We hire lifting aids to warehouses, parcel depots and farms, where they pass between many wearers and are seldom treated gently.
We need a powered back support exoskeleton that helps the wearer straighten up under a load.

1. Volume: 200 units a year.
2. Assistance: 20 kg (196 N) in total, and the same for both legs within 3%.
3. Pace: it must keep up with a lift from a deep stoop to upright in 1 second. Drive power is 420 W peak at 36 V nominal, to suit the chargers that we hold.
4. Freedom: the wearer must be able to walk while the drive stands still. With the power off or the battery empty, it must never lock; the wearer can still bend and walk.
5. Endurance: 4 hours of work with 800 lifts on one battery. A battery is changed on site without tools.
6. Mass: no more than 2.3 kg with the battery.
7. Size: no more than 450 mm wide as worn, for narrow aisles, and no more than 120 mm off the wearer's back, for van and forklift seats.
8. Fit: wearers 155 to 185 cm tall with waists of 800 to 1,000 mm. Our counter staff adjust it in minutes, without a workshop.
9. Weather: IP56. Units work in rain and are hosed down on return.
10. Turnaround: everything soft that touches the wearer comes off with hand tools, without unpicking stitches. Whatever wears in passing force to the legs can be replaced without opening the motor's enclosure.
11. Control: the wearer switches it on and off and sets the level of help while wearing it.

---

**What the brief comes down to**

The help is a pull of 98 N on each leg. A path about 110 mm behind the hip turns this into 196 N × 0.11 m = 22 Nm. I allow 300 mm of travel from upright to a deep stoop, and 80 mm the other way for short wearers and long strides.

**1. Pull from behind, with nothing rigid at the hips**

Motors beside the hips are the obvious layout. On hips 380 mm wide, the 450 mm limit leaves 35 mm a side, while my motor and gears take over 85 mm along their axis. So a winch at the waist pulls two flat polyester straps that run behind the seat to cuffs at the knees. The reaction goes up a flat frame to the shoulder pads.

The battery stands above the winch. Its case is 44 mm deep; behind the winch it would bring the suit to about 150 mm off the back. As laid out, the barrel ends 108 mm behind the belt's inner face.

**2. One motor, two straps that share**

- One shaft for both spools would stop the legs moving against each other in walking.
- Two motors would add another 200 g of stator and magnets, and a second power stage.
- A planetary stage with a free ring reduces and shares in one step. The carrier drives the left spool. The ring drives the right one backwards, so the left strap leaves at the rear and the right at the front.

With 18 sun and 90 ring teeth, the carrier gets 6 times the motor torque and the ring 5 times. Roll radii of 25.8 and 21.5 mm stand in the same ratio, so the pulls match at mid-travel.

**3. What the motor must give**

- Torque: 98 N × 25.8 mm / 6 / 0.9 efficiency = 0.47 Nm at mid-travel. Upright, where the rolls are fuller, it is 0.50 Nm, against 0.5 rated and 1.3 peak.
- Speed: 300 mm in 1 s, speeding up and slowing evenly, peaks at 0.6 m/s. That is 222 rpm at the left spool and 2,670 rpm at the motor, which turns 12 times as fast; its limit is 3,000.
- Teeth: 0.5 Nm on the sun's 5.4 mm pitch radius is 93 N, or 31 N a planet. Module 0.6 and a 6 mm face carry that at about 30 MPa in bending, or 80 at motor peak; case-hardened teeth stand over 300.
- Long shaft: it passes through the hollow sun to the left spool. Its 5.5 mm hexagon sees about 80 MPa in shear at 2.5 Nm, and 250 MPa at motor peak. Tempered 42CrMo4 suits: in shear it yields at about 500 and lasts at about 250.

The low ratio lets the straps turn the motor. A holding brake would lock the wearer with the power off, so I fit none. A 27 ohm resistor takes returned energy when the battery cannot. Full on, it would draw 43² / 27 = 68 W against its 50 W rating, so the chopper pulses it, on for at most 70% of the time: 48 W. That rating is for a case at 25 °C; the share for a warm bulkhead is to be worked out from the derating curve. If the voltage still rises, the controller lets the pull fall.

**4. Keep strap load out of the gears, and water out of the motor**

Each spool is a cup over a bearing hub. The strap's centreline lies 0.5 mm from the middle of the outer bearing. An aluminium tube, bored in one pass, aligns both bulkheads, so the plastic housing sets no bearing position.

The spool chambers run wet and drain. Lip seals, O-rings, a lid gasket and self-sealing screws protect the centre. Strap guides are acetal rod.

**5. A frame that adjusts with a coin**

A bar on the yoke slides in a guide on the lower frame, with six settings 8 mm apart. A ball finds each setting, and the 3 mm pilot of a screw locks it: 196 N / 7.1 mm² = 28 MPa in shear.

Both plates are 3 mm carbon laminate, routed flat. Their weakest place is the foot. The straps run 69 and 18 mm behind the plate's middle, so the foot takes 98 N × 87 mm = 8.5 Nm. I make it 118 mm wide, all the room between the side plates. Across the upper screws 100 mm remains after holes and lead slot, which gives 57 MPa on average and an estimated 180 MPa locally. Phenolic laminate is cheaper and 20 g lighter, but I would allow it only 50 MPa as a lasting load, which means about 27 N a strap, and the motor could break it. Carbon with its fibres up and across the plate breaks at about 600 MPa in bending; I allow 250, or 136 N a strap. The yoke's struts slant, so it has layers at 45° too, and I allow it 150 MPa; 98 N a shoulder gives 57.

The rolls are thinnest in a deep stoop, at about 24.5 and 19.9 mm, and 0.44 Nm gives the 98 N there. At the motor's peak a strap then pulls 98 N × 1.3 / 0.44 = 290 N, which means about 530 MPa at the foot. That is over twice the 250 I allow, and the yoke's 169 exceeds its 150. A current limit in hardware must hold the motor to 0.61 Nm, or 136 N a strap; both plates are still to be load-tested at 290 N. Thin glass cloth on the faces and sealed holes and edges part the carbon from the aluminium that touches it, which it would corrode when wet. The model that follows lacks this current limit, and the rewind springs, the guide roller and the thinner tapes named in the check below; no suit may be hired out before limit and springs are in and the plates have passed their test.

**6. Power and leads**

Ten 3.6 V, 2 Ah cells give 36 V and 72 Wh. The 12 A peak is well within their 22 A rating. The pack drops into a keyed, latching dock, and a webbing loop draws it out.

The main board sits on the aluminium lid, which takes up its heat. The frame covers the lid's outer face, so the temperature is to be tested. Two encoders, on rotor and ring hub, together give both strap lengths. Motor leads stay inside, with slack to hold the lid 50 mm off. One control lead parts at a plug behind the lumbar pad and runs under belt guards to the button box. No lead runs down the legs.

**Making 200 a year**

- Housing: PC-ABS, moulded with two cores that draw out of its ends, hence 1° of draft. The holes for radial screws, status light, test port and dock are drilled afterwards.
- Side plates, covers, dock and battery case: PA12 powder printing, sealed and painted. It gives hooks, cradles and curved aprons without tools. Bearing fits stay in metal.
- Bulkheads, spools, tube and shafts: turned. Lid, anchors and the adjuster's bar and guide: milled.
- Sun and planets: hobbed and case-hardened. Ring: broached.
- Pads, webbing and pouch: cut flat by laser, which seals the edges, then sewn.

**Putting it together**

1. Build yoke, adjuster and lower frame.
2. Bond side plates, dock and status light to the housing.
3. Build the left half: bulkhead, long shaft, motor, carrier and tube. Slide it in.
4. Add the right half with ring and short shaft, screw it to the tube, and fit the radial screws that hold the tube in the housing.
5. Fit spools, tapes, covers and end discs.
6. Plug in the board, close the lid and test for leaks through the port.
7. Bolt winch and pouch to the frame; fit battery, belt, harness and leg straps.

For service, an end disc prises off to bare the cover and spool screws. With the spool off, a punch drives out the tape's pin, so tape, leg strap and cuff change outside the seals. The shoulder anchors unscrew, and the belt's loop works out through a split in its frame bar.

**Check against the brief**

1. Volume: processes chosen for 200 a year; not costed.
2. Assistance: met on paper; to be tested. The drive gives 196 N from stoop to upright, before friction at the guides. To make up 10 N of friction in a stoop, the motor gives 0.44 Nm × 206 / 196 = 0.46 Nm, against 0.5 rated. Upright it gives 0.50, and 0.51 with 80 mm wound in; pulling half the time, that heats it like a steady 0.36. By estimate the foot carries 136 N a strap, against 98.
   Equal pull: missed. The spools differ by 2% upright and 3.2% with 80 mm wound in. In a stoop the left strap also bears on its guide with an estimated 50 N; friction could take 10 N. That guide must become a ball-bearing roller and both tapes thinner, with spool cores to suit; the sizes are to be worked out and both pulls measured with the rewind springs in, as these add to them.
3. Pace: speed suffices on paper at 36 V; to be tested. For a nearly empty pack it is to be worked out from the motor's speed constant. Voltage: met by the 36 V pack. Power: the motor is rated for the 420 W peak, but at 0.61 Nm and 3,000 rpm the current limit leaves about 190 W. A lift needs about 130 W at the motor; will the buyer accept the lower peak, or must the plates be made stronger?
4. Freedom: missed. With the motor still, the ring turns 1.2 times the carrier, and 1.2 × 21.5 = 25.8, so one strap pays out what the other winds in. Nothing locks, and drag with the power off is to be tested; but no spring winds in slack then, so loose straps could catch. Each spool needs one that can turn the idle gears and motor; its force is to be worked out, and it adds mass.
5. Endurance: 800 lifts × 196 N × 0.3 m = 13 Wh at the straps, of 72 Wh. Losses and standby to be tested. Tool-free change: met.
6. Mass: missed, at an estimated 2.59 kg before the rewind springs and the guide roller are counted. I see no cheap way to shed the 290 g and what these add; what mass would the buyer accept?
7. Size: depth met, at 108 mm of 120. The width is about 390 mm, across the shoulder pads beside the ribs, on the wearer drawn with a 900 mm waist; if the ribs widen in step, a 1,000 mm waist makes it about 390 × 1,000 / 900 = 433 of 450, to be measured on the largest wearer.
8. Fit: the belt is meant for 700 to 1,150 mm. The spine gives only 40 mm, and the harness must take up the rest. To be tested on wearers, and timed; a coin, buckles and hook-and-loop need no workshop.
9. IP56: to be tested.
10. Turnaround: met for the soft parts, though the cuffs need the spools off and working the belt loop out is to be timed. Of the parts that wear, tapes, leg straps and guides change from outside; missed for gears and output bearings, which lie behind the seals. A separate gear chamber would add width and mass; may a workshop change these instead?
11. Control: met, with a power button and two level buttons on the belt.

Strap force is inferred from motor current, so each suit needs calibration. Rough handling isn't proven: drop tests must cover latches and plate edges.

design.py (build123d, millimetres) builds the pieces and their assembly, and ends with product, the parts list, where each made piece names the folder of its shop programs. Its other words: bodies: what moves as one, the first standing still; joins: how the copies of a body hold; joints: a tree, each at 0 in the pose drawn; stops: copies that meet at the end of a range; couples: gears, screws, belts and cables; followers: pushed along until they touch; cables: drawn only; order: each copy with the way it comes from, and how far; show: about six seconds of the product at work; stands: false if it is held, hung or bolted down; mounted: what a wall, door or bench holds; slings: cloth or cord fast to two bodies; carries: the load of its use; yearly: how many are made in a year; spec: the ratings, loads, sizes and flows of such a product; drives: what moves each axis; tools: tool points with their payload. Part 1 of 4:

FILE: design.py
"""One motor drives the sun of a planetary stage whose ring is free. The carrier turns the left spool and the ring turns
the right spool the other way, so the left strap leaves at the rear and the right strap at the front. The spool radii
stand 6 to 5 like the two torques: both legs get the same pull within 3%, and in walking the sun hardly turns.
X is the wearer's right, Y forward, Z up from the cuffs' lowest edge."""

import functools
import math

from build123d import *


# ---------------------------------------------------------------- sizes: cloth
WEB, WEB_T = 25, 1  # polyester webbing
PAD_T = 5  # padding of pads, belt and cuffs
CLOTH_T = 2  # coated fabric of the pouch

# ---------------------------------------------------------------- sizes: frame (right halves; x, height, corner radius)
FRAME_T, SPINE_W, SEAM_Z = 3, 35, 978
FRAME_FOOT, FOOT_HALF = 639, 59  # the foot lies between the winch's side plates
FRAME_HALF = [(FOOT_HALF, FRAME_FOOT, 6), (FOOT_HALF, 700, 3), (77, 700, 8), (82, 744, 200), (80, 824, 40), (SPINE_W / 2, 941, 60), (SPINE_W / 2, SEAM_Z, 0)]
FRAME_WINDOW = [(15, 831.5, 9), (64, 831.5, 10), (15, 922, 11)]
FRAME_HOLE = (64, 830)
FRAME_RELIEFS = [(45, 72, 2.5, (0, 773)), (45, 8, 2.5, (0, 711))]  # behind the pouch: width, height, radius and place
BELT_BAR, BELT_BAR_SPLIT = (715, 737), 4.6  # the belt's loop hangs on the bar between the first two, and is worked out edgewise through its split
LEAD_WAY = (65, 9, 689.5)  # length, width and height of the slot for the control lead and its plug
SLOT_L, SLOT_W = 29, 4
SLOTS = [(64.5, 804, 0), (69, 768, 202), (64.5, 733.5, 0)]  # x, z, and the angle toward the guard's screw
SLOT_RIM, SLOT_LUG, SLOT_LUG_R, SLOT_GUARD_T = 1.7, 6.8, 3.6, 1
YOKE_LEAN, YOKE_SET = 10, 5.6  # it leans forward, and starts just in front of the lower frame
YOKE_NECK, YOKE_HOLE, YOKE_HOLE_D = 179, 159, 20
YOKE_FLANK = [(SPINE_W / 2, 0, 0), (SPINE_W / 2, 103, 45), (69, 147, 150), (98, 163, 50)]
YOKE_WINDOWS = [
    [(84, 188, 3), (70.5, 199, 4), (49, 183, 3), (55.5, 171, 3)],
    [(89, 184.5, 3), (57.5, 166.5, 3), (65.5, 154.5, 5), (101, 173.5, 5)],
    [(51, 168, 5), (44.5, 180.5, 5), (25, 173, 7), (19, 157, 4), (26, 154, 4)],
    [(61, 152, 5), (53.5, 164, 4), (12, 141, 9), (12, 110, 5)],
]
ANCHOR_AT, ANCHOR_TURN, ANCHOR_PITCH, ANCHOR_T = (96, 189), 38, 43, 5
ANCHOR_W, ANCHOR_FOOT, ANCHOR_TOP, ANCHOR_SLOT, ANCHOR_SINK, ANCHOR_EDGE = 58, -7, 21, (2.5, 9.5), 2.5, 0.8

# ---------------------------------------------------------------- sizes: spine adjuster (heights from the seam, depths from the frame's back)
GUIDE_ENDS, CHEEK_W, CHEEK_X, CHEEK_HOLES = (-27, 26), 10, 12.3, (-21.5, -9, 7.5, 19.5)
CHEEK_BACK, WEB_BACK = (10.7, 0, 11.5, 9.5), (8.6, -7, 9.2, 8.6)
GIB_T, BAR_W, BAR_T, BAR_PLAY, STEM_W, STEM_PLAY, GIB_PLAY = 2, 18.4, 5, 0.05, 9, 0.6, 0.3
SPINE_RANGE, INDEX_STEP, STOP_PIN, STOP_PIN_AT = (-16, 24), 8, (2, 6), (-25, 6)
INDEX_AT, INDEX_Y, INDEX_DEPTH, INDEX_D, INDEX_M, INDEX_PITCH, INDEX_HEAD = 2, 5, 2.5, 3, 4, 0.7, (8, 2)
DETENT_AT, DETENT_BODY, DETENT_BALL, DETENT_SEAT = -8, (4, 5), 3, (2.4, 0.7)

# ---------------------------------------------------------------- sizes: winch (X forward, Y up, Z along the axis)
AXIS_Y, AXIS_Z = -40, 614
BARREL_R, HOUSING_HALF, SHELL_HALF, WALL, SEAT_R, SEAT_FROM = 46, 62, 59.5, 2, 37.85, 56
SHELL_WALL, DRAFT, BOND_GAP, LIP_T, LIP_H, RIB_FACE, RIB_T, RIB_W = 1.7, 1, 0.15, 1.5, 3, 33.6, 9.5, 13
CREASE, NECK_TOP, END_CHAMFER, SEAM_W, SEAM_DEPTH = (-24.5, 61), (-6, 85), 2, 0.6, 0.4
LID_T, LID_HALF, LID_FROM, LID_Y, LID_WALL = 3, 56.5, 24.5, 58, 3
HATCH_W, HATCH_H, HATCH_AT, GASKET_W, GASKET_T, GASKET_ROOM = 90, 50, (0, -4), 3, 2, 1.3
MOUNT_X, MOUNT_ROWS = 52, (32, 77)
SKIRT_SCREWS, SKIRT_SCREW_Z, PORT_Z, SPOT_R = (-30, -52), 43, -15, 42.5  # angles from the front, and places
VENT_ROWS, VENT_FROM, VENT_PITCH, VENT_COUNT, VENT_D = (67.5, 71.5), -7, 4, 8, 1.5
LENS, LENS_T, LENS_Z, BLANK_Z, SPOT_D, PORT_D = (12, 9.5), 0.8, 54.5, -45, 6.4, 4
LEAD_AT, LEAD_D, LEAD_PLUG, LEAD_PLUG_Z = (48, 40), 2, (7, 6, 16), 679  # the control lead through the lid, and each half of its plug

# The battery stands in a keyed dock on the housing
DOCK_X, DOCK_W, DOCK_D, DOCK_H, DOCK_KEY, DOCK_PLAY, DOCK_LEAD_IN = 14, 104, 38, 20, 9, 0.3, 1.2
DOCK_FLOOR, DOCK_PEGS = 1.5, ((-36, 16), (36, 4))  # place and diameter of the two holes that locate it; the battery's leads pass the first
LATCH_W, LATCH_ROOT, LATCH_AT, LATCH_BARB = 22, 3, 16.5, 0.8
PLUG_X, PLUG_W, PLUG_T, PLUG_H, PLUG_BOSS, PLUG_GROOVE = DOCK_PEGS[0][0], 10.2, 5.2, 9, (8.4, 7), (7, 2.3, 5)  # XT30, in a round boss with an O-ring

# The drive's case is a tube between two bulkheads
TUBE_BORE, TUBE_R, TUBE_HALF, LAND_R, LAND_W, TUBE_NOTCH = 31.6, 32.6, 57, 36.5, 6, (110, 10, 9)
TIE_R, TIE_ANGLES, TIE_L = 34.1, (85, 175, 265, 355), 25
FLANGE_R, FLANGE_Z, PILOT_R, FACE_Z, WEB_Z = 44, 65, 37.8, 66, 63.5
RIM_R, RIM_BORE, SPIGOT_R, SPIGOT_L, RING_GROOVE, END_PLAY = 37.8, 30.4, TUBE_BORE - 0.04, 2.5, (36.3, 58.3, 61), 0.2
HUB_R, HUB_END, OUTER_BEARING_Z, SEAL_Z, OUTPUT_SEAT = 10, 90, 80, 85.5, 7.994
SLIDING_SEAT, WAVE_ROOM = 0.012, 0.5  # one outer ring of each pair of bearings slides in a wider seat, against a wave washer
COVER_R, COVER_END, COVER_WINDOW, COVER_WINDOW_Z = 40, 111.5, 68, (69.5, 100)
COVER_SCREW_R, COVER_SCREW_Z, COVER_SCREWS, COVER_SEAMS, COVER_SEAM_END = 34, 71, (90, 180, 270), (120, 180, 240), 107
COVER_TAP = (7, 6)  # drilled and tapped depth
WINDOW_AT = {-1: -80, 1: -20}  # left and right strap window, from the front
DISC_R, DISC_T, DISC_PILOT_R, DIMPLE_R, DIMPLE_DEPTH = 36.5, 1.5, 15, 14, 1.4
DISC_PILOT_L, DISC_GROOVE, PRY_NOTCH = 4.4, (13.5, -3.4, -0.8), (7, 1)  # its O-ring snaps in behind the cover's floor; a notch underneath takes a screwdriver
GUIDE_D, GUIDE_L, GUIDE_R, GUIDE_AT = 4, 38, 36.8, 67
APRON_R, APRON_T, APRON_LIP = 33, 3, {-1: -137, 1: -55}  # within each window an apron shuts off the nip between roll and strap
LIP_CUT_BACK, LIP_WRAP = 1.2, 45  # the lip's cradle ends this far from the guide's axis, and bares the guide round this angle

STRAP_X, SPOOL_GAP, SPOOL_WALL, SPOOL_FLANGE_T, SPOOL_END = 83, 27, 1.5, 1.5, 104
CORE_R, SPOOL_R, WRAPS, WRAP_PITCH = {-1: 22, 1: 18}, {-1: 29, 1: 25}, 3.25, 1.4
WORKING_R = {-1: 25.8, 1: 21.5}  # radius of the roll at the middle of the travel
SLIT_W, SLIT_SET, SPOOL_WEB, STRAP_PIN = 2.5, 2.1, 3.5, (3, 30)
STRAP_RANGE, TAPE_LAP = (-80, 300), (7, 27)  # paid out from the upright stance; the seam of tape and strap under the axis
SHAFT_D, SHAFT_FLATS, COLLAR_D, FLAT_PLAY = 8, 6.4, 10, 0.06
QUILL_D, QUILL_FLATS, QUILL_PRESS, QUILL_THREAD = 6.4, 5.5, 0.02, 7  # its hexagon is pressed into the carrier

MODULE, SUN_TEETH, PLANET_TEETH, RING_TEETH, BACKLASH, RING_BACKLASH = 0.6, 18, 36, 90, 0.05, 0.09
ORBIT_R, PLANETS = MODULE * (SUN_TEETH + PLANET_TEETH) / 2, (0, 120, 240)
SUN_Z, PLANET_Z, RING_Z, CARRIER_Z = (11, 19), (12, 18), (12, 18), (19.5, 25.5)
RING_R, RING_PRESS, CARRIER_R, CARRIER_WINDOWS, PIN_D = 29.7, 0.08, 21.5, (13.5, 12), 5
PILOT_Z, CARRIER_END, SHIELD_T = 27, 33, 0.8  # the bearing between carrier and ring hub, and the disc that shuts the grease in
DRUM_R, DRUM_Z, DRUM_BOSS = 31.1, (26.5, 28), (41, 54)  # rim, web and bore of the ring hub
STATOR_Z, STATOR_R, STATOR_BORE, COIL_HEAD, STATOR_KEY = (-25, -11), 26, 13, 3, (2, 4)
ROTOR_Z, ROTOR_R, ROTOR_BEARINGS, BELL_Z = (-27, -9), (26.5, 29.5), (-52, -12), (-5.5, 3)
MOUNT_R, MOUNT_SCREW_R, MOUNT_COLLAR, ROTOR_SEAT = 22, 17.5, (-36.5, -32.5), 10.494
ENCODER_R, ENCODER_SPAN, ENCODER_SCREW_R, ENCODER_SCREWS = (15.5, 31), (100, 210), 18.5, (120, 190)
ENCODER_MIDDLE, ENCODER_LEAD_R, MAGNET_POLES, MAGNET_T = sum(ENCODER_SPAN) / 2, 23.7, 14, 1.5
POST_D, POST_L, POST_TURN, RESISTOR_AT, RESISTOR = 6, 30, -70, (22, -30), (16, 10.4, 3.2)  # the spool's encoder and the brake resistor
PCB_T, BOARD_W, BOARD_H, BOARD_LIFT, BOARD_BOSS, BOARD_TAP = 1.6, 88, 47, 4, 6, (5.2, 4.3)
BOARD_SCREWS = [(x, y) for x in (-40, 40) for y in (-23.5, 15.5)]
BOARD_PLUGS = {"battery": (-39.5, 0), "motor": (-8, -22), "encoder": (32.5, 7.5), "spool": (31.3, 15), "control": (32, -2), "light": (32, -23.3),
               "brake": (8.5, -23.5)}
BATTERY_PITCH, MOTOR_PITCH, SOCKET_RISE = 5, 3.96, 4  # XT30, JST VH, and the height of the sockets
HEAT_PAD, HEAT_PAD_AT, HEAT_PAD_T = (40, 13), (-8, -7.5), 1

# ---------------------------------------------------------------- sizes: pouch and battery
POUCH_W, POUCH_D, POUCH_Z, POUCH_TOP, POUCH_BACK_TOP = 118, 51, 700, 795, 821
POUCH_EAR, POUCH_SCREWS = (75, 715.5), [(46.5, 814), (67.7, 708)]
FLAP_HINGE, FLAP_CREST, FLAP_TIP, FLAP_R = 802.5, 800.5, 725, 50
TAB_TOP, TAB_GRIP, KEEPER_Z, KEEPER_W, KEEPER_H, KEEPER_D = 754, 11, 731.5, 30, 13, 3
CELL_D, CELL_L, CELL_PITCH, CELL_BUTTON = 18.4, 65, 19.4, 1.2  # ten 18650 cells in series
CASE_D, CASE_SPLIT, CASE_WALL, FOOT_H, FOOT_TAPER = 44, 60, 1.8, 20.5, (3, 5)
CUSHION_T, CUSHION_ROOM, LINK_T, LINK_W, HOLDER_T, HOLDER_LIP = 2, 1.5, 0.3, 7, 6, 1
PULL_AT, PULL_L, PULL_BAR = -10, 52, (6, 1.5, 4)  # the loop that draws the battery out, and the width, underside and top of its bar

# ---------------------------------------------------------------- sizes: harness (right side; x, y, z on the middle of the cloth)
PAD_W, PAD_GAP, PAD_ON_YOKE = 60, 2.5, [(83, 172), (117, 217)]
PAD_PATH = [(137, 80, 1222), (144, 128, 1213), (142, 166, 1167), (137, 180, 1114), (145, 200, 1060), (166, 198, 1020), (180, 177, 993), (183, 134, 963),
            (179, 91, 941)]
PAD_SKEWS = [4, -1, 2, -4, 2, -18, -24, -9, -32]
SIDE_PATH, SIDE_SKEWS = [(139, 22, 823), (174, 55, 893), (185, 72, 923)], [-15, -40, -74, -66]
SIDE_ON_PAD = (-22, 15, 1.5)  # along and across its last leg, and how deep the seam draws the strap in
CHEST_AT, CHEST_BUCKLE, CHEST_RIBS = (0, 212, 1123), (54, 31, 8), (-7.5, -2.5, 2.5, 7.5)
CHEST_SEAM, LADDER = 22, (4.5, 9.5)  # how far a chest strap is sewn into its pad; where webbing turns down and up in a buckle, from its end
LUMBAR_W, LUMBAR_Z, LUMBAR_T, LUMBAR_R = 150, (635, 838), 2 * PAD_T, 28
GRIP_T, GRIP_L, GRIP_AT = 3.5, 80, (35, 768)  # hook-and-loop strips behind the lumbar pad
BELT_Z, BELT_BACK = 734, FRAME_T + GRIP_T + LUMBAR_T + PAD_T / 2
# x, y, top, bottom, and the lean of the leg that follows
BELT_ROWS = [(80, BELT_BACK, 779, 709, 1), (120, 31, 779, 709, 4), (149, 60, 774, 709, 8), (161, 102, 765, 708, 9), (159, 152, 761, 708, 10),
             (140, 196, 759, 707, 11), (88, 238, 756, 706, 10), (43, 238, 754, 706, 0)]
WAIST_Z, WAIST_WEB, WAIST_BUCKLE = 730, 40, (80, 49, 11)
BELT_SEWN_LEG, BELT_LOOP_TOP, LAYER_GAP = 4, 772, 0.05
GUARD_L, GUARD_W, GUARD_H, GUARD_Z = 40, 30, 14, 736
BOX_L, BOX_W, BOX_H, BOX_WALL, BOX_Z, BOX_FLANGE = 44, 35, 21, 2, 732, 4
BRIDGE_AT, BRIDGE_LEAN = (0, -2, 430), 5
BRIDGE_HALF = [(31, 0, 8), (53, -44, 9), (106, -44, 9), (106, 47, 9)]
LOOP_L, LOOP_Y = 42, -24
LEFT_SAG, RIGHT_SAG, STRAP_ON_BRIDGE = [(-31, 532), (-14, 480)], 524, (4, -60)
CUFF_AT, CUFF_TILT, CUFF_R, CUFF_FLARE = (89, 102, 62), 16, 72, 8
CUFF_H, CUFF_RISE, CUFF_DIP, CUFF_STEP, CUFF_WRAP, CUFF_LAP = 77, (11, 9), (1, 5), 24, (54, 486), 15
CLOSURE_T, CLOSURE_W = 1.5, 50

# ---------------------------------------------------------------- helpers
X, Y, Z = Vector(1, 0, 0), Vector(0, 1, 0), Vector(0, 0, 1)
SIDES = (-1, 1)  # left, right
CUT = Mode.SUBTRACT
ON_BASE = (Align.CENTER, Align.CENTER, Align.MIN)


def polar(r, degrees):
    return r * math.cos(math.radians(degrees)), r * math.sin(math.radians(degrees))


def spot(place, *point):
    """A point given in a place's own coordinates."""
    return (place * Pos(*point)).position


def handed(point, side):
    x, y, z = point
    return Vector(side * x, y, z)


def outline(corners):
    """A face through corners (x, y, radius)."""
    twice_area = sum(a[0] * b[1] - a[1] * b[0] for a, b in zip(corners, corners[1:] + corners[:1]))
    face = Face(Wire.make_polygon([c[:2] for c in corners][::1 if twice_area > 0 else -1]))
    for x, y, r in corners:
        if r:
            face = face.fillet_2d(r, [face.vertices().sort_by_distance((x, y, 0))[0]])
    return face


def rounded(length, width, radius, at=(0, 0)):
    return outline([(at[0] + x * length / 2, at[1] + y * width / 2, radius) for x, y in ((-1, -1), (1, -1), (1, 1), (-1, 1))])


def oblong(length, width, at):
    with BuildSketch() as slot, Locations(at):
        SlotOverall(length, width)
    return slot.sketch.face()


def row(middle, count, pitch):
    return [middle + (k - (count - 1) / 2) * pitch for k in range(count)]


def both_halves(half):
    return half + [(-x, y, r) for x, y, r in half[::-1]]


def chamfered(profile):
    """A turned profile (r, z) with its corners (r, z, chamfer) broken."""
    points = []
    for before, corner, after in zip(profile[-1:] + profile, profile, profile[1:] + profile[:1]):
        at = Vector(corner[:2])
        points += [at + (Vector(p[:2]) - at).normalized() * corner[2] for p in (before, after)] if len(corner) > 2 else [at]
    return [(p.X, p.Y) for p in points]


def section(profile):
    """The half section of a round piece about Z."""
    return Face(Wire.make_polygon([(r, 0, z) for r, z in chamfered(profile)]))


def ring_profile(bore, outside, z0, z1, chamfer=0):
    corners = [(bore, z0), (outside, z0), (outside, z1), (bore, z1)]
    return [(r, z, chamfer) if chamfer and r == outside else (r, z) for r, z in corners]


def drilled(d, depth, tap=0, tap_depth=0):
    """A blind hole down from z = 0 with its drill point, and its thread at the major diameter."""
    mouth = [(tap / 2, 0), (tap / 2, -tap_depth), (d / 2, -tap_depth)] if tap else [(d / 2, 0)]
    return Solid.revolve(section([(0, 0), *mouth, (d / 2, -depth), (0, -depth - 0.3 * d)]), 360, Axis.Z)


def radial(degrees, r, z):
    """A place on a cylinder about Z, with its own z pointing outward."""
    return Plane((*polar(r, degrees), z), Z, (*polar(1, degrees), 0)).location


def drive_square(d, flats):
    with BuildSketch() as shape:
        Circle(d / 2)
        Rectangle(flats, flats, mode=Mode.INTERSECT)
    return shape.sketch.face()


def hexagon_face(across):
    return outline([(*polar(across / math.sqrt(3), 60 * k), 0) for k in range(6)])


def tooth_points(teeth, root, tip, thinning):
    """Involute teeth of 20 degrees, the first on +X: for each, three points up one flank and three down the other."""
    pitch = MODULE * teeth / 2
    base = pitch * math.cos(math.radians(20))
    involute = lambda r: math.tan(a := math.acos(min(base / r, 1))) - a
    half = lambda r: math.degrees((math.pi * MODULE / 2 - thinning) / (2 * pitch) + involute(pitch) - involute(r))
    flank = [(r, half(r)) for r in (root, pitch, tip)]
    return [[polar(r, 360 * k / teeth - a) for r, a in flank] + [polar(r, 360 * k / teeth + a) for r, a in flank[::-1]] for k in range(teeth)]


def gear(teeth, root, tip, thinning=BACKLASH):
    points = tooth_points(teeth, root, tip, thinning)
    edges = []
    for p, following in zip(points, points[1:] + points[:1]):
        edges += [Edge.make_three_point_arc(*p[:3]), Edge.make_line(p[2], p[3]), Edge.make_three_point_arc(*p[3:]), Edge.make_line(p[5], following[0])]
    return Face(Wire(edges))


class Band:
    """A strip of cloth, cut flat and led through points on its middle surface.

    Between two points it is flat. faces has, for each leg, the way that it faces, or the skew in degrees of the crease
    that leads into it. At each point it is rolled, as gently as the legs allow or to the inner radius in radii.
    widths: one for all points, or (left, right) for each. corners: the corner radius at its first and last end.
    """

    def __init__(self, points, faces, widths, thickness, radii=None, corners=(0, 0)):
        self.thickness, self.corners = thickness, corners
        points = self.points = [Vector(p) for p in points]
        widths = widths if isinstance(widths, list) else [(widths / 2, widths / 2)] * len(points)
        along = [(b - a).normalized() for a, b in zip(points, points[1:])]
        self.faces = []
        for k, (face, t) in enumerate(zip(faces, along)):
            if isinstance(face, (int, float)):
                skew = math.radians(face)
                face = t.cross(self.faces[-1].cross(along[k - 1]) * math.cos(skew) + along[k - 1] * math.sin(skew))
            self.faces.append((Vector(face) - t * t.dot(Vector(face))).normalized())
        faces = self.faces
        across = [n.cross(t) for n, t in zip(faces, along)]
        creases = [m.cross(n).normalized() for m, n in zip(faces, faces[1:])]
        creases = [across[0], *(d * (2 / d.dot(a + b)) for d, a, b in zip(creases, across, across[1:])), across[-1]]
        edges = [(p + d * left, p - d * right) for p, d, (left, right) in zip(points, creases, widths)]
        free = [min((b - a).dot(t) for a, b in zip(*pair)) for t, *pair in zip(along, edges, edges[1:])]
        # Each leg has the place of the flat blank's origin; each bend its sections, on the blank and as worn.
        self.legs, self.bends, self.ends = [Plane(points[0], along[0], faces[0]).location], [], (edges[0], edges[-1])
        for i in range(1, len(points) - 1):
            crease = creases[i].normalized()
            way_in, way_out = crease.cross(faces[i - 1]), crease.cross(faces[i])
            turn = math.atan2(way_out.dot(faces[i - 1]), way_out.dot(way_in))
            room = min(free[k] / creases[i].length - 1.3 * thickness for k in (i - 1, i)) / 2
            inner = (radii or {}).get(i) or min(math.floor(room / math.tan(abs(turn) / 2) - thickness / 2), 300)
            radius = inner + thickness / 2
            back, length = radius * math.tan(abs(turn) / 2), radius * abs(turn)
            start = Plane(points[i] - way_in * back, way_in, faces[i - 1]).location
            flat = self.legs[-1].inverse() * start
            self.legs.append(Plane(points[i] + way_out * back, way_out, faces[i]).location * (flat * Pos(length, 0)).inverse())
            sides = []
            for before, corner, after in zip(*edges[i - 1:i + 2]):
                rise_in = (corner - before).dot(crease) / (corner - before).dot(way_in)
                rise_out = (after - corner).dot(crease) / (after - corner).dot(way_out)
                at = (corner - points[i]).dot(crease)
                sides.append((at - back * rise_in, at + back * rise_out, (rise_in - rise_out) * length / 2))
            self.bends.append(Bend(start, flat, turn, radius, sides))
        self.place = self.legs[0]

    def face_of(self, leg, fraction=0.5):
        """A place on the middle surface of one leg, with x along it."""
        a, b = self.points[leg:leg + 2]
        return Plane(a + (b - a) * fraction, b - a, self.faces[leg]).location

    def beside(self, k, before, after=None):
        """Point k of a second layer, which lies so far off the legs before and after it."""
        m, n, after = self.faces[max(k - 1, 0)], self.faces[min(k, len(self.faces) - 1)], before if after is None else after
        c = m.dot(n)
        return self.points[k] + (m * before if c > 0.9999 else (m * (before - c * after) + n * (after - c * before)) / (1 - c * c))

    def radius_beside(self, k, gap):
        """The inner radius of webbing that follows the roll at point k so far off."""
        bend = self.bends[k - 1]
        return bend.radius - math.copysign(1, bend.turn) * gap - WEB_T / 2

    def on_blank(self, leg, point):
        """Where a point of that leg lies on the flat blank."""
        return (self.legs[leg].inverse() * Pos(point)).position

    def panels(self):
        """The four corners of each flat leg on the blank: left and right at its start, right and left at its end."""
        rims = [[self.on_blank(0, p) for p in self.ends[0]], *(b.on_blank(f) for b in self.bends for f in (0, 1)), [self.on_blank(-1, p) for p in self.ends[1]]]
        return [[Vector(p.X, p.Y) for p in (*a, *b[::-1])] for a, b in zip(rims[::2], rims[1::2])]

    def panel(self, leg):
        """The face of one flat leg on the blank, with its rounded corners."""
        corners = self.panels()[leg]
        face = Face(Wire.make_polygon(corners[::-1]))
        for radius, end, tips in zip(self.corners, (0, len(self.legs) - 1), (corners[:2], corners[2:])):
            if radius and leg == end:
                face = face.fillet_2d(radius, [face.vertices().sort_by_distance(p)[0] for p in tips])
        return face

    def solid(self):
        """The cloth as worn, about the start of its first leg."""
        t = self.thickness
        flats = [Solid.extrude(self.panel(k).moved(Pos(0, 0, -t / 2)), (0, 0, t)).moved(leg) for k, leg in enumerate(self.legs)]
        pieces = flats + [b.solid(t) for b in self.bends]
        joints = [(b.section(f, t).center(CenterOf.BOUNDING_BOX)) for b in self.bends for f in (0, 1)]
        skin = [f for p in pieces for f in p.faces() if all((f.center(CenterOf.BOUNDING_BOX) - j).length > 0.02 for j in joints)]
        return Solid(Shell(skin)).fix().transform_shape(Matrix(self.place.inverse().wrapped.Transformation()))


class Bend:
    """One roll of a Band: where it starts as worn and on the blank, its turn, its middle radius and its two edges."""

    def __init__(self, start, flat, turn, radius, sides):
        self.start, self.flat, self.turn, self.radius, self.sides = start, flat, turn, radius, sides

    def edges(self, f):
        return [a + (b - a) * f + bow * f * (1 - f) for a, b, bow in self.sides]

    def sag(self):
        """How far its middle lies off the corner of its two legs."""
        return math.copysign(self.radius, self.turn) * (1 / math.cos(self.turn / 2) - 1)

    def on_blank(self, f):
        return [(self.flat * Pos(self.radius * abs(self.turn) * f, y)).position for y in self.edges(f)]

    def section(self, f, t):
        lift = math.copysign(self.radius, self.turn)
        place = self.start * Pos(0, 0, lift) * Rot(0, -math.degrees(self.turn) * f, 0) * Pos(0, 0, -lift)
        left, right = self.edges(f)
        return Wire.make_polygon([(place * Pos(0, y, z)).position for y, z in ((left, t / 2), (right, t / 2), (right, -t / 2), (left, -t / 2))])

    def solid(self, t):
        if all(abs(b - a) + abs(bow) < 1e-6 for a, b, bow in self.sides):
            axis = Axis((0, 0, math.copysign(self.radius, self.turn)), (0, -self.turn, 0)).located(self.start)
            return Solid.revolve(Face(self.section(0, t)), abs(math.degrees(self.turn)), axis)
        return Solid.make_loft([self.section(k / 6, t) for k in range(7)])


def sewn_piece(band):
    with BuildPart() as piece:
        add(band.solid(), clean=False)
    return piece.part


def folded(place, path, width, thickness, radii=None, corners=(0, 0)):
    """A band along a path (x, z) in a place, square across it."""
    points = [spot(place, x, 0, z) for x, z in path]
    across = spot(place, 0, 1, 0) - place.position
    return Band(points, [(b - a).cross(across) for a, b in zip(points, points[1:])], width, thickness, radii, corners)


def between(a, b, fraction):
    return a + (b - a) * fraction


# ---------------------------------------------------------------- places
BACK = Plane((0, 0, 0), X, -Y).location  # the frame's back face: x across, y up, z to the rear
YOKE = Pos(0, YOKE_SET, SEAM_Z) * Rot(-YOKE_LEAN, 0, 0) * BACK
ADJUSTER = Plane((0, 0, SEAM_Z), Z, X).location  # x up, y to the rear, z across
WINCH = Plane((0, AXIS_Y, AXIS_Z), Y, X).location
LID_FLOOR = -AXIS_Y - LID_T
LID = WINCH * Plane((-AXIS_Y, LID_Y, 0), Z, -X).location  # its outer face: x across, y up, z into the housing
BOARD = LID * Pos(0, 0, LID_T + BOARD_LIFT)
BRIDGE = Pos(BRIDGE_AT) * Rot(BRIDGE_LEAN, 0, 0) * BACK
BATTERY = Pos(0, AXIS_Y + DOCK_X, AXIS_Z + NECK_TOP[1] + DOCK_FLOOR)  # the floor of the dock
SIDE_VIEW = Plane((0, 0, 0), Y, Z).location  # a path (y, z), square across X
FLIP = Rot(180, 0, 0)


def anchor_on_yoke(side):
    return Pos(side * ANCHOR_AT[0], ANCHOR_AT[1]) * Rot(0, 0, -side * ANCHOR_TURN)


def slot_places():
    return [Pos(side * x, z) * Rot(0, 0, 90 + side * (turn - 90)) for side in SIDES for x, z, turn in SLOTS]


def winch_end(side):
    """The winch's axis with z pointing out at that end, and x forward."""
    return WINCH if side > 0 else WINCH * FLIP


def cover_place(side):
    return winch_end(side) * Rot(0, 0, side * WINDOW_AT[side])


def about_end(side, r, angles):
    """Points in the coordinates of one end, at angles that count from the front over the top."""
    return [polar(r, side * a) for a in angles]


def cuff_place(side):
    return Pos(handed(CUFF_AT, side)) * Rot(-CUFF_TILT, 0, 0)


# ---------------------------------------------------------------- frame
FRAME_AT = BACK * Pos(0, SEAM_Z, -FRAME_T)
ON_FRAME = Pos(0, -SEAM_Z)
GUIDE_FIXINGS = [Pos(side * CHEEK_X, h) * FLIP for side in SIDES for h in CHEEK_HOLES[:2]]


def frame_holes():
    """(x, height, diameter) of the lower frame's round holes."""
    holes = [(*FRAME_HOLE, 3), *((*p, 3.4) for p in POUCH_SCREWS)]
    holes += [(MOUNT_X, AXIS_Z + y, 4.5) for y in MOUNT_ROWS]
    return [(side * x, z, d) for side in SIDES for x, z, d in holes] + [(*tuple(spot(p, SLOT_LUG, 0))[:2], 2.8) for p in slot_places()]


def frame_sketch():
    with BuildSketch() as plate:
        add(outline(both_halves(FRAME_HALF)))
        for side in SIDES:
            add(outline([(side * x, z, r) for x, z, r in FRAME_WINDOW]), mode=CUT)
        for relief in FRAME_RELIEFS:
            add(rounded(*relief), mode=CUT)
        with Locations(slot_places()):
            SlotOverall(SLOT_L, SLOT_W, rotation=90, mode=CUT)
        with Locations((0, sum(BELT_BAR) / 2)):
            Rectangle(BELT_BAR_SPLIT, BELT_BAR[1] - BELT_BAR[0] + 2, mode=CUT)
        with Locations((LEAD_AT[1], LEAD_WAY[2])):
            SlotOverall(*LEAD_WAY[:2], rotation=90, mode=CUT)
        fillet([v for v in plate.vertices() if abs(v.X) < BELT_BAR_SPLIT and v.Y < BELT_BAR[1] + 1], 2)
    return ON_FRAME * plate.sketch


def make_lower_frame():
    with BuildPart() as frame:
        extrude(frame_sketch(), FRAME_T)
        for x, z, d in frame_holes():
            with Locations((x, z - SEAM_Z, FRAME_T)):
                Hole(d / 2)
        with Locations(GUIDE_FIXINGS):
            CounterSinkHole(1.7, 3.4, counter_sink_angle=90)
    return frame.part


def yoke_holes():
    holes = [(side * CHEEK_X, h) for side in SIDES for h in CHEEK_HOLES[2:]]
    return holes + [tuple(spot(anchor_on_yoke(side), end * ANCHOR_PITCH / 2, 0))[:2] for side in SIDES for end in SIDES]


def yoke_sketch():
    half, notch = ANCHOR_W / 2, SLOT_L / 2 + 0.5
    tip = [(half - 2, ANCHOR_FOOT, 2), (half - 2, 6, 3), (notch, 6, 1), (notch, 2, 2.5), (-notch, 2, 2.5), (-notch, 6, 1), (1 - half, 6, 3), (-half - 2, -1, 4)]
    tip = [(*tuple(spot(anchor_on_yoke(1), u, v))[:2], r) for u, v, r in tip]
    with BuildSketch() as plate:
        add(outline(both_halves([*YOKE_FLANK, *tip, (30, YOKE_NECK, 80)])))
        for side in SIDES:
            for window in YOKE_WINDOWS:
                add(outline([(side * x, y, r) for x, y, r in window]), mode=CUT)
        with Locations((0, YOKE_HOLE)):
            Circle(YOKE_HOLE_D / 2, mode=CUT)
    return plate.sketch


def make_yoke():
    with BuildPart() as yoke:
        extrude(yoke_sketch(), FRAME_T)
        with Locations([(x, y, FRAME_T) for x, y in yoke_holes()]):
            Hole(1.7)
    return yoke.part


def anchor_sketch():
    with BuildSketch() as plate:
        add(outline(both_halves([(ANCHOR_W / 2, ANCHOR_FOOT, 6), (ANCHOR_W / 2, ANCHOR_TOP, 16)])))
        with Locations((0, sum(ANCHOR_SLOT) / 2)):
            RectangleRounded(SLOT_L, ANCHOR_SLOT[1] - ANCHOR_SLOT[0], 2.2, mode=CUT)
    return plate.sketch


def make_shoulder_anchor():
    with BuildPart() as anchor:
        extrude(anchor_sketch(), ANCHOR_T)
        chamfer(anchor.faces().sort_by(Axis.Z)[-1].edges(), ANCHOR_EDGE)
        with Locations([(end * ANCHOR_PITCH / 2, 0, ANCHOR_T) for end in SIDES]):
            CounterBoreHole(1.7, 4, ANCHOR_SINK)
    return anchor.part


def slot_guard_sketch():
    edge = SLOT_W / 2 + SLOT_RIM
    with BuildSketch() as guard:
        SlotOverall(SLOT_L + 2 * SLOT_RIM, 2 * edge, rotation=90)
        add(outline([(edge - 1, -8.5, 0), (SLOT_LUG + 1.5 * SLOT_LUG_R, 0, SLOT_LUG_R), (edge - 1, 8.5, 0)]))
        SlotOverall(SLOT_L, SLOT_W, rotation=90, mode=CUT)
        with Locations((SLOT_LUG, 0)):
            Circle(1.4, mode=CUT)
    return guard.sketch


def make_slot_guard():
    with BuildPart() as guard:
        extrude(slot_guard_sketch(), SLOT_GUARD_T)
    return guard.part


# The yoke carries a bar that slides in the one-piece guide, behind two gibs. A ball clicks into a seat at each of six settings;
# there the plain pilot of the index screw enters a notch, takes the pull in shear and clamps the play out. Its head limits the clamping.
BAR_FRONT, BAR_BACK, GUIDE_FLOOR = GIB_T + BAR_PLAY, GIB_T + BAR_PLAY + BAR_T, GIB_T + 2 * BAR_PLAY + BAR_T
SETTINGS = range(SPINE_RANGE[0], SPINE_RANGE[1] + 1, INDEX_STEP)
FOOT_BACK, NOTCH_W, INDEX_LIFT = -FRAME_T - STEM_PLAY, INDEX_D + 0.1, 0.3
INDEX_L = INDEX_LIFT + (SPINE_W - BAR_W) / 2 + INDEX_DEPTH
INDEX_THREAD, RELIEF_W = (SPINE_W - BAR_W) / 2 - 0.3, 1.2
INDEX_SCREW = [(0, -INDEX_L), (INDEX_D / 2, -INDEX_L, 0.4), (INDEX_D / 2, -INDEX_THREAD), (INDEX_M / 2, 0.5 - INDEX_THREAD), (INDEX_M / 2, -RELIEF_W),
               (INDEX_D / 2, -RELIEF_W), (INDEX_D / 2, 0), (INDEX_HEAD[0] / 2, 0), (INDEX_HEAD[0] / 2, INDEX_HEAD[1], 0.3), (0, INDEX_HEAD[1])]
COIN_SLOT, FOOT_THREAD = (1.5, 1), 6.5
INDEX = Pos(INDEX_AT, INDEX_Y, -SPINE_W / 2) * FLIP
BALL_Y = GUIDE_FLOOR - math.sqrt(DETENT_BALL ** 2 - DETENT_SEAT[0] ** 2) / 2


def from_behind(h, y, across=0):
    """A place in the adjuster whose z points to the rear."""
    return Plane((h, y, across), X, Y).location


def from_front(h, y, across=0):
    return from_behind(h, y, across) * FLIP


def guide_back(depths):
    low, at, crease, high = depths
    return [(GUIDE_ENDS[0], low), (at, crease), (GUIDE_ENDS[1], high)]


def guide_plan():
    return rounded(GUIDE_ENDS[1] - GUIDE_ENDS[0], SPINE_W, 2, (sum(GUIDE_ENDS) / 2, 0))


def guide_taps():
    return [from_front(h, GIB_T, side * CHEEK_X) for side in SIDES for h in CHEEK_HOLES]


def detent_seats():
    return [from_front(DETENT_AT + s, GUIDE_FLOOR) for s in SETTINGS]


def make_spine_guide():
    with BuildPart() as guide:
        extrude(from_behind(0, GIB_T) * guide_plan(), CHEEK_BACK[2] - GIB_T, Y)
        for depths, half in ((CHEEK_BACK, SPINE_W), (WEB_BACK, SPINE_W / 2 - CHEEK_W)):
            above = [*guide_back(depths), *((h, 2 * CHEEK_BACK[2]) for h in GUIDE_ENDS[::-1])]
            extrude(outline([(*corner, 0) for corner in above]), half, both=True, mode=CUT)
        Box(4 * GUIDE_ENDS[1], 2 * GUIDE_FLOOR, BAR_W + 2 * BAR_PLAY, mode=CUT)
        with Locations(guide_taps()):
            Hole(1.5, CHEEK_BACK[2])
        with Locations(detent_seats()):
            Hole(DETENT_SEAT[0] / 2, DETENT_SEAT[1])
        with Locations(INDEX):
            Hole(INDEX_M / 2, CHEEK_W)
    return guide.part


def gib_sketch():
    """Seen from the front; its step stops the bar's pin at the top setting."""
    (low, high), step = GUIDE_ENDS, STOP_PIN_AT[0] + STOP_PIN[0] / 2 + SPINE_RANGE[1]
    narrow, wide = STEM_W / 2 + GIB_PLAY, STOP_PIN_AT[1] + STOP_PIN[0] / 2 + GIB_PLAY
    with BuildSketch() as gib:
        add(outline([(low, wide, 0.5), (step, wide, 0.5), (step, narrow, 0.5), (high, narrow, 0.5), (high, SPINE_W / 2, 2), (low, SPINE_W / 2, 2)]))
        with Locations([(h, CHEEK_X) for h in CHEEK_HOLES]):
            Circle(1.6, mode=CUT)
    return gib.sketch


def make_spine_gib():
    with BuildPart() as gib:
        extrude(gib_sketch(), GIB_T)
    return gib.part


def bar_sides():
    """The side views of the bar's flange, its stem and its foot on the yoke, and of the throat that comes down on the frame at the lowest setting."""
    low, high = GUIDE_ENDS
    heel, toe = (0, -YOKE_SET, 0), (high, -YOKE_SET - high * math.tan(math.radians(YOKE_LEAN)), 0)
    flange = [(low, BAR_FRONT, 0), (high, BAR_FRONT, 0), (high, BAR_BACK, 0), (low, BAR_BACK, 0)]
    stem = [(low, STEM_PLAY, 0), (0, STEM_PLAY, 0), heel, toe, *flange[2:]]
    foot = [(0, FOOT_BACK, 0), heel, toe, (high, FOOT_BACK, 0)]
    width = STEM_PLAY - FOOT_BACK
    end = -SPINE_RANGE[0] - math.sqrt(width ** 2 - FRAME_T ** 2) / 2 + width / 2
    return outline(flange), outline(stem), outline(foot), oblong(end + 10, width, ((end - 10) / 2, -FRAME_T / 2))


def foot_screws():
    """The yoke's four screws, in the bar's coordinates."""
    return [ADJUSTER.inverse() * YOKE * Pos(x, y) * FLIP for x, y in yoke_holes()[:4]]


def make_spine_bar():
    flange, stem, foot, throat = bar_sides()
    with BuildPart() as bar:
        extrude(flange, BAR_W / 2, both=True)
        extrude(stem, STEM_W / 2, both=True)
        extrude(foot, SPINE_W / 2, both=True)
        extrude(throat, STEM_W, both=True, mode=CUT)
        with Locations([(INDEX_AT - s, INDEX_Y, -BAR_W / 2) for s in SETTINGS]):
            Box(NOTCH_W, 2 * BAR_T, 2 * INDEX_DEPTH, mode=CUT)
        with Locations(foot_screws()):
            Hole(1.5, FOOT_THREAD)
        with Locations(from_behind(DETENT_AT, BAR_BACK)):
            Hole(DETENT_BODY[0] / 2, BAR_BACK)
        with Locations(from_behind(STOP_PIN_AT[0], BAR_BACK, STOP_PIN_AT[1])):
            Hole(STOP_PIN[0] / 2 - 0.005, BAR_BACK)
    return bar.part


def make_index_screw():
    with BuildPart() as screw:
        revolve(section(INDEX_SCREW), Axis.Z)
        with Locations((0, 0, INDEX_HEAD[1])):
            Box(2 * INDEX_HEAD[0], COIN_SLOT[0], 2 * COIN_SLOT[1], mode=CUT)
    return screw.part


# ---------------------------------------------------------------- winch housing
def housing_side(inset=0, recess=True):
    """The housing seen along its axis: a barrel, two facets that rise to the pouch, and in front a recess for lid and frame."""
    r, top, slope = BARREL_R - inset, NECK_TOP[1] - inset, math.tan(math.radians(DRAFT))
    touch = math.atan2(CREASE[1], CREASE[0]) + math.acos(BARREL_R / math.hypot(*CREASE))
    start, ledge = polar(r, math.degrees(touch)), LID_FROM - 1 - inset
    front = (LID_FLOOR - (inset and inset + LID_WALL - SHELL_WALL)) if recess else r
    step = [(r, ledge - (r - front) * slope), (front, ledge)] if recess else []
    with BuildSketch() as side:
        with BuildLine():
            Polyline((r, 0), *step, (front, top - (front - NECK_TOP[0]) * slope), (NECK_TOP[0] + inset / 2, top),
                     (CREASE[0] + 0.9 * inset, CREASE[1] - inset / 2), start)
            ThreePointArc(start, (0, -r), (r, 0))
        make_face()
        if recess:
            fillet([v for v in side.vertices() if v.Y > 1 and v.X > NECK_TOP[0] + 5], 1)
        if inset:
            fillet([v for v in side.vertices() if v.Y > CREASE[1] - 5 and v.X < NECK_TOP[0] + 5], 3)
    return side.sketch.face()


def housing_room(side, inset=0):
    """The hollow of one half, which widens toward its open end."""
    taper = SHELL_HALF * math.tan(math.radians(DRAFT))
    return Solid.make_loft([housing_side(SHELL_WALL + inset + taper).outer_wire(),
                            Pos(0, 0, side * SHELL_HALF) * housing_side(SHELL_WALL + inset).outer_wire()], ruled=True)


def skirt_screw_places(side):
    return [radial(a, SPOT_R, side * SKIRT_SCREW_Z) for a in SKIRT_SCREWS]


def on_facet(z):
    return Plane(Vector(*NECK_TOP, z) - FACET.normalized() * (LENS[0] / 2 + 0.5), FACET, Z.cross(FACET)).location


FACET = Vector(NECK_TOP) - Vector(CREASE)
LENS_AT = on_facet(LENS_Z)
PORT = radial(SKIRT_SCREWS[1], BARREL_R, PORT_Z)
IN_LID, IN_DOCK = WINCH.inverse() * LID, WINCH.inverse() * BATTERY
MOUNT_HOLES = [(side * MOUNT_X, y - LID_Y) for side in SIDES for y in MOUNT_ROWS]
LID_SCREWS = [(side * MOUNT_X, 0) for side in SIDES]
LUG_R, LUG_FROM = LAND_R + 0.1, SKIRT_SCREW_Z - 6


def on_rib(point):
    """The place of an insert behind a hole of the lid."""
    return IN_LID * Pos(*point, -AXIS_Y - RIB_FACE) * FLIP


def keyed(inset):
    """The inside of the dock, with one corner filled so that the battery enters one way only."""
    a, b, key = DOCK_W / 2 - WALL - inset, DOCK_D / 2 - WALL - inset, DOCK_KEY - 0.6 * inset
    return outline([(-a, -b, 2), (a, -b, 2), (a, b - key, 2), (a - key, b, 2), (-a, b, 2)])


def barbs(length):
    """One on each latch: 30 degrees going in, and 45 degrees that press the battery down."""
    wall, rise = DOCK_D / 2 - WALL, LATCH_BARB / math.tan(math.radians(30))
    corners = [(wall, LATCH_AT - LATCH_BARB), (wall - LATCH_BARB, LATCH_AT), (wall - LATCH_BARB, LATCH_AT + 0.5), (wall, LATCH_AT + 0.5 + rise)]
    return [Solid.extrude(Plane.YZ.offset(-length / 2) * outline([(side * y, z, 0) for y, z in corners]), X * length) for side in SIDES]


def housing_holes():
    """(place, diameter) of the holes that are drilled: for the skirt screws' heads, the leak test, the status light and the dock."""
    spots = [(p * Pos(0, 0, BARREL_R - SPOT_R), SPOT_D) for side in SIDES for p in skirt_screw_places(side)]
    return [*spots, (PORT, PORT_D), (LENS_AT, SPOT_D), *((IN_DOCK * Pos(x, 0, -DOCK_FLOOR), d) for x, d in DOCK_PEGS)]

def housing_as_moulded():
    with BuildPart() as shell:
        extrude(housing_side(), SHELL_HALF, both=True)
        add([housing_room(side) for side in SIDES], mode=CUT)
        with BuildSketch(Plane(IN_LID * Pos(0, 0, LID_T))):  # hatch and screw holes behind the lid
            with Locations(HATCH_AT):
                RectangleRounded(HATCH_W, HATCH_H, 3)
            with Locations(MOUNT_HOLES):
                Circle(2.25)
            with Locations(LID_SCREWS):
                Circle(1.7)
        extrude(amount=LID_WALL + 1.5, mode=CUT)
        with BuildSketch(Plane(IN_LID * Pos(*HATCH_AT, LID_T))):
            RectangleRounded(HATCH_W + 2 * GASKET_W + 0.6, HATCH_H + 2 * GASKET_W + 0.6, 6)
        extrude(amount=GASKET_ROOM, mode=CUT)
        fillet(shell.faces(Select.LAST).filter_by(Axis.X).sort_by(Axis.X)[0].outer_wire().edges(), 0.7)
        with Locations((BARREL_R, 0)):  # seams along the barrel's front, and round a blank opposite the light
            Box(2 * SEAM_DEPTH, SEAM_W, 2 * SHELL_HALF, mode=CUT)
        with BuildSketch(Plane(on_facet(BLANK_Z))):
            RectangleRounded(LENS[0] - 1, LENS[1] + 1, 2)
            offset(amount=-SEAM_W, mode=CUT)
        extrude(amount=SEAM_DEPTH, dir=X, mode=CUT)
    return shell.part


def make_housing():
    with BuildPart() as housing:
        add(housing_as_moulded())
        for place, d in housing_holes():
            with Locations(place):
                Hole(d / 2, 2 * WALL)
    return housing.part


def make_side_plate(side):
    """It closes one end of the housing, seats the bulkhead, and takes the pull to the frame's screws. Both are bonded in on one mandrel."""
    def inside(depth):
        return Plane.XY.offset(side * (SHELL_HALF - depth / 2))

    lug = section(ring_profile(LUG_R, BARREL_R, side * LUG_FROM, side * SHELL_HALF))
    seat = [(0, SEAT_FROM), (SEAT_R, SEAT_FROM), (SEAT_R, HOUSING_HALF - 0.8), (SEAT_R + 0.8, HOUSING_HALF), (0, HOUSING_HALF)]  # with a lead-in for the O-ring
    with BuildPart() as fittings:
        with BuildSketch(inside(LIP_H)):
            add(housing_side())
            add(housing_side(SHELL_WALL + BOND_GAP + LIP_T), mode=CUT)
        extrude(amount=LIP_H / 2, both=True)
        with Locations(inside(SHELL_HALF - SEAT_FROM)):
            Cylinder(SEAT_R + 3.2, SHELL_HALF - SEAT_FROM)
        with Locations(inside(RIB_W).location * Pos(RIB_FACE, LID_FROM)):  # rib for the inserts; its bond to the front wall rings each screw hole
            Box(RIB_T, NECK_TOP[1], RIB_W, align=(Align.MAX, Align.MIN, Align.CENTER))
        revolve(Rot(0, 0, SKIRT_SCREWS[1] - 8) * lug, Axis.Z, SKIRT_SCREWS[0] - SKIRT_SCREWS[1] + 16)  # for the skirt screws
        add(housing_room(side, BOND_GAP), mode=Mode.INTERSECT)
    with BuildPart() as plate:
        extrude(Pos(0, 0, side * SHELL_HALF) * housing_side(recess=False), HOUSING_HALF - SHELL_HALF, Z * side)
        chamfer(plate.faces().sort_by(Axis.Z)[-(side > 0)].edges(), END_CHAMFER)
        add(fittings.part)
        Cylinder(LUG_R, 2 * HOUSING_HALF, mode=CUT)
        revolve(section([(r, side * z) for r, z in seat]), Axis.Z, mode=CUT)
        for places, d, depth in ((MOUNT_HOLES, 5, 8), (LID_SCREWS, 4, 6)):
            with Locations([on_rib(p) for p in places if p[0] * side > 0]):
                Hole(d / 2, depth)
        with Locations(skirt_screw_places(side)):
            Cylinder(SPOT_D / 2, 6, align=ON_BASE, mode=CUT)
            Hole(1.7, 7)
        if side > 0:
            with Locations(LENS_AT):
                Hole(SPOT_D / 2, 2 * WALL)
            with Locations([(VENT_FROM + k * VENT_PITCH, y, HOUSING_HALF) for k in range(VENT_COUNT) for y in VENT_ROWS]):
                Hole(VENT_D / 2, HOUSING_HALF - SHELL_HALF)
    return plate.part


def make_left_side_plate():
    return make_side_plate(-1)


def make_right_side_plate():
    return make_side_plate(1)


def make_battery_dock():
    """Bonded on the housing's top. It guides the battery onto the plug, which is potted in its boss, and latches it."""
    (boss_r, boss_h), (root, low, high) = PLUG_BOSS, PLUG_GROOVE
    roof = Plane((0, NECK_TOP[0] - DOCK_X, -DOCK_FLOOR)).location * Rot(-DRAFT, 0, 0)
    with BuildPart() as dock:
        extrude(Pos(0, 0, -2 * DOCK_FLOOR) * rounded(DOCK_W, DOCK_D, 4), DOCK_H + 2 * DOCK_FLOOR)
        split(bisect_by=Plane(roof))
        extrude(keyed(0), DOCK_H, mode=CUT)
        chamfer(dock.faces().sort_by(Axis.Z)[-1].inner_wires()[0].edges(), DOCK_LEAD_IN)
        add(barbs(LATCH_W))
        with Locations([(side * (LATCH_W + 1) / 2, 0, LATCH_ROOT) for side in SIDES]):  # slits that free the latches and drain the dock
            Box(1, 2 * DOCK_D, DOCK_H, align=ON_BASE, mode=CUT)
        for x, d in DOCK_PEGS:
            with Locations((x, 0, -DOCK_FLOOR - WALL)):
                Cylinder(d / 2 - BOND_GAP, DOCK_FLOOR + WALL, align=ON_BASE)
        with Locations((PLUG_X, 0)):
            add(turned_piece([(0, 0), (boss_r, 0), (boss_r, low), (root, low), (root, high), (boss_r, high), (boss_r, boss_h, 0.6), (0, boss_h)]))
            Box(PLUG_T + 0.3, PLUG_W + 0.3, 2 * boss_h, mode=CUT)
    return dock.part


def lid_sketch():
    top = NECK_TOP[1] - 0.5 - LID_Y
    return outline(both_halves([(LID_HALF, LID_FROM - LID_Y, 3), (LID_HALF, top, 3)]))


def heat_pad_sketch():
    return rounded(*HEAT_PAD, 2, HEAT_PAD_AT)


LEAD_IN_LID = (LEAD_AT[1], LEAD_AT[0] - LID_Y)
PLATEAU = LID_T + BOARD_LIFT - 0.85 * HEAT_PAD_T


def make_lid():
    """It closes the housing, carries the main board and is the heat sink of its bridge."""
    with BuildPart() as lid:
        extrude(lid_sketch(), LID_T)
        extrude(heat_pad_sketch(), PLATEAU)
        with Locations(BOARD_SCREWS):
            Cylinder(BOARD_BOSS / 2, LID_T + BOARD_LIFT, align=ON_BASE)
        with Locations([(x, y, LID_T + BOARD_LIFT) for x, y in BOARD_SCREWS]):
            add(drilled(2.05, BOARD_TAP[0], 2.5, BOARD_TAP[1]), mode=CUT)
        with Locations([(x, y, LID_T) for x, y in MOUNT_HOLES + [LEAD_IN_LID]]):
            Hole(2.25)
        with Locations([Pos(x, y) * FLIP for x, y in LID_SCREWS]):
            CounterSinkHole(1.7, 3.4, counter_sink_angle=90)
    return lid.part


def gasket_sketch():
    with BuildSketch() as gasket, Locations(HATCH_AT):
        RectangleRounded(HATCH_W + 2 * GASKET_W, HATCH_H + 2 * GASKET_W, 6)
        RectangleRounded(HATCH_W, HATCH_H, 3, mode=CUT)
    return gasket.sketch


def make_lid_gasket():
    with BuildPart() as gasket:
        extrude(gasket_sketch(), GASKET_T)
    return gasket.part


def make_thermal_pad():
    with BuildPart() as pad:
        extrude(heat_pad_sketch(), HEAT_PAD_T)
    return pad.part


def make_main_board():
    with BuildPart() as board:
        with BuildSketch():
            with Locations(HATCH_AT):
                RectangleRounded(BOARD_W, BOARD_H, 2)
            with Locations(BOARD_SCREWS):
                Circle(1.35, mode=CUT)
            with Locations(Vector(LEAD_IN_LID) + X * 4):  # a notch, so that the board comes off without the control lead
                SlotOverall(12, 4, mode=CUT)
        extrude(amount=PCB_T)
    return board.part


def encoder_sketch():
    with BuildSketch() as board:
        with BuildLine():
            arcs = [CenterArc((0, 0), r, ENCODER_SPAN[0], ENCODER_SPAN[1] - ENCODER_SPAN[0]) for r in ENCODER_R]
            for end in (0, 1):
                Line(arcs[0] @ end, arcs[1] @ end)
        make_face()
        with Locations([polar(ENCODER_SCREW_R, a) for a in ENCODER_SCREWS]):
            Circle(1.1, mode=CUT)
    return board.sketch


def make_encoder_board():
    with BuildPart() as board:
        extrude(encoder_sketch(), PCB_T, Z)
    return board.part


def make_status_lens():
    with BuildPart() as lens:
        extrude(rounded(*LENS, 2), LENS_T)
        with Locations((0, 0, -7)):
            Cylinder(SPOT_D / 2 - 0.15, 7, align=ON_BASE)
            Cylinder(1.55, 4.5, align=ON_BASE, mode=CUT)
    return lens.part


# ---------------------------------------------------------------- bulkheads, spools and covers (z points outward)
GROOVE_R, GROOVE_FROM, GROOVE_TO = RING_GROOVE


def bulkhead_profile(side):
    """Its spigot centres it in the tube. The left one has a recess that centres the motor mount."""
    recess = [(MOUNT_R + 0.02, WEB_Z), (MOUNT_R + 0.02, WEB_Z - 1, 0.3), (RIM_BORE, WEB_Z - 1)]
    tip, flange, sliding, shoulder = TUBE_HALF - SPIGOT_L, HOUSING_HALF + END_PLAY, OUTPUT_SEAT + SLIDING_SEAT, OUTER_BEARING_Z - WAVE_ROOM
    return [(RIM_BORE, tip), (SPIGOT_R, tip, 0.4), (SPIGOT_R, TUBE_HALF), (RIM_R, TUBE_HALF, 0.4), (RIM_R, GROOVE_FROM), (GROOVE_R, GROOVE_FROM),
            (GROOVE_R, GROOVE_TO), (RIM_R, GROOVE_TO), (RIM_R, flange), (FLANGE_R, flange, 0.3), (FLANGE_R, FLANGE_Z, 1), (PILOT_R, FLANGE_Z), (PILOT_R, FACE_Z, 0.3),
            (HUB_R, FACE_Z), (HUB_R, HUB_END, 0.5), (sliding, HUB_END, 0.5), (sliding, shoulder), (6.5, shoulder), (6.5, WEB_Z + 5), (OUTPUT_SEAT, WEB_Z + 5),
            (OUTPUT_SEAT, WEB_Z, 0.3), *(recess if side < 0 else [(RIM_BORE, WEB_Z)])]


MOUNT_SCREWS = [polar(MOUNT_SCREW_R, a) for a in (60, 180, 300)]
POST_SCREWS = [polar(ENCODER_SCREW_R, POST_TURN - a) for a in ENCODER_SCREWS]


def cover_screws(side):
    return [polar(COVER_SCREW_R, a + side * WINDOW_AT[side]) for a in COVER_SCREWS]


def bulkhead_holes(side):
    """(places, diameter, countersink): for the screws into the tube, and for those of the motor, or of the posts and the resistor."""
    inner = MOUNT_SCREWS if side < 0 else [*POST_SCREWS, polar(*RESISTOR_AT)]
    return [([Pos(x, y, FACE_Z) for x, y in points], *sizes) for points, *sizes in ((about_end(side, TIE_R, TIE_ANGLES), 2.7, 5.7), (inner, 3.4, 6.8))]


def make_bulkhead(side):
    with BuildPart() as bulkhead:
        revolve(section(bulkhead_profile(side)), Axis.Z)
        with Locations([(x, y, FACE_Z) for x, y in cover_screws(side)]):
            add(drilled(2.5, COVER_TAP[0], 3, COVER_TAP[1]), mode=CUT)
        for places, d, sink in bulkhead_holes(side):
            with Locations(places):
                CounterSinkHole(d / 2, sink / 2, FACE_Z - TUBE_HALF, counter_sink_angle=90)
    return bulkhead.part


LAND_FROM, LAND_TO = row(SKIRT_SCREW_Z, 2, LAND_W)
TUBE_END = [(TUBE_R, LAND_FROM), (LAND_R, LAND_FROM, 0.4), (LAND_R, LAND_TO, 0.4), (TUBE_R, LAND_TO), (TUBE_R, TUBE_HALF), (TUBE_BORE, TUBE_HALF)]
DRIVE_TUBE = [*((r, -z, *c) for r, z, *c in TUBE_END[::-1]), *TUBE_END]


def tube_taps():
    """The places of the threads for the tie screws, and for the skirt screws."""
    ties = [Rot(90 - 90 * side, 0, 0) * Pos(x, y, LAND_TO) for side in SIDES for x, y in about_end(side, TIE_R, TIE_ANGLES)]
    return ties, [radial(a, LAND_R, side * SKIRT_SCREW_Z) for side in SIDES for a in SKIRT_SCREWS]


def make_drive_tube():
    """Bored in one pass, it lines up the two bulkheads, bears the straps' tilt, and keeps the leads off all that turns."""
    ties, skirts = tube_taps()
    angle, width, depth = TUBE_NOTCH
    with BuildPart() as tube:
        revolve(section(DRIVE_TUBE), Axis.Z)
        with Locations([radial(angle, TUBE_R, side * TUBE_HALF) for side in SIDES]):  # the leads leave here
            Box(2 * depth, width, 6, mode=CUT)
        with Locations(ties):
            Hole(1.25, LAND_W)
        with Locations(skirts):
            Hole(1.5, 6)
    return tube.part


def make_left_bulkhead():
    return make_bulkhead(-1)


def make_right_bulkhead():
    return make_bulkhead(1)


GAP_FROM, GAP_TO = STRAP_X - SPOOL_GAP / 2, STRAP_X + SPOOL_GAP / 2


def spool_profile(side):
    core, rim, t = CORE_R[side], SPOOL_R[side], SPOOL_FLANGE_T
    return [(core - SPOOL_WALL, GAP_FROM - t, 0.3), (rim, GAP_FROM - t, 0.3), (rim, GAP_FROM, 0.3), (core, GAP_FROM), (core, GAP_TO), (rim, GAP_TO, 0.3),
            (rim, GAP_TO + t, 0.3),
            (core - 1, GAP_TO + t), (core - 1, GAP_TO + SPOOL_WEB, 0.5), (8, GAP_TO + SPOOL_WEB), (8, SPOOL_END, 0.5), (3.1, SPOOL_END), (3.1, GAP_TO),
            (core - SPOOL_WALL, GAP_TO)]


def strap_pin_at(side):
    return -SLIT_SET + 2.05, CORE_R[side] - SPOOL_WALL - 2.75
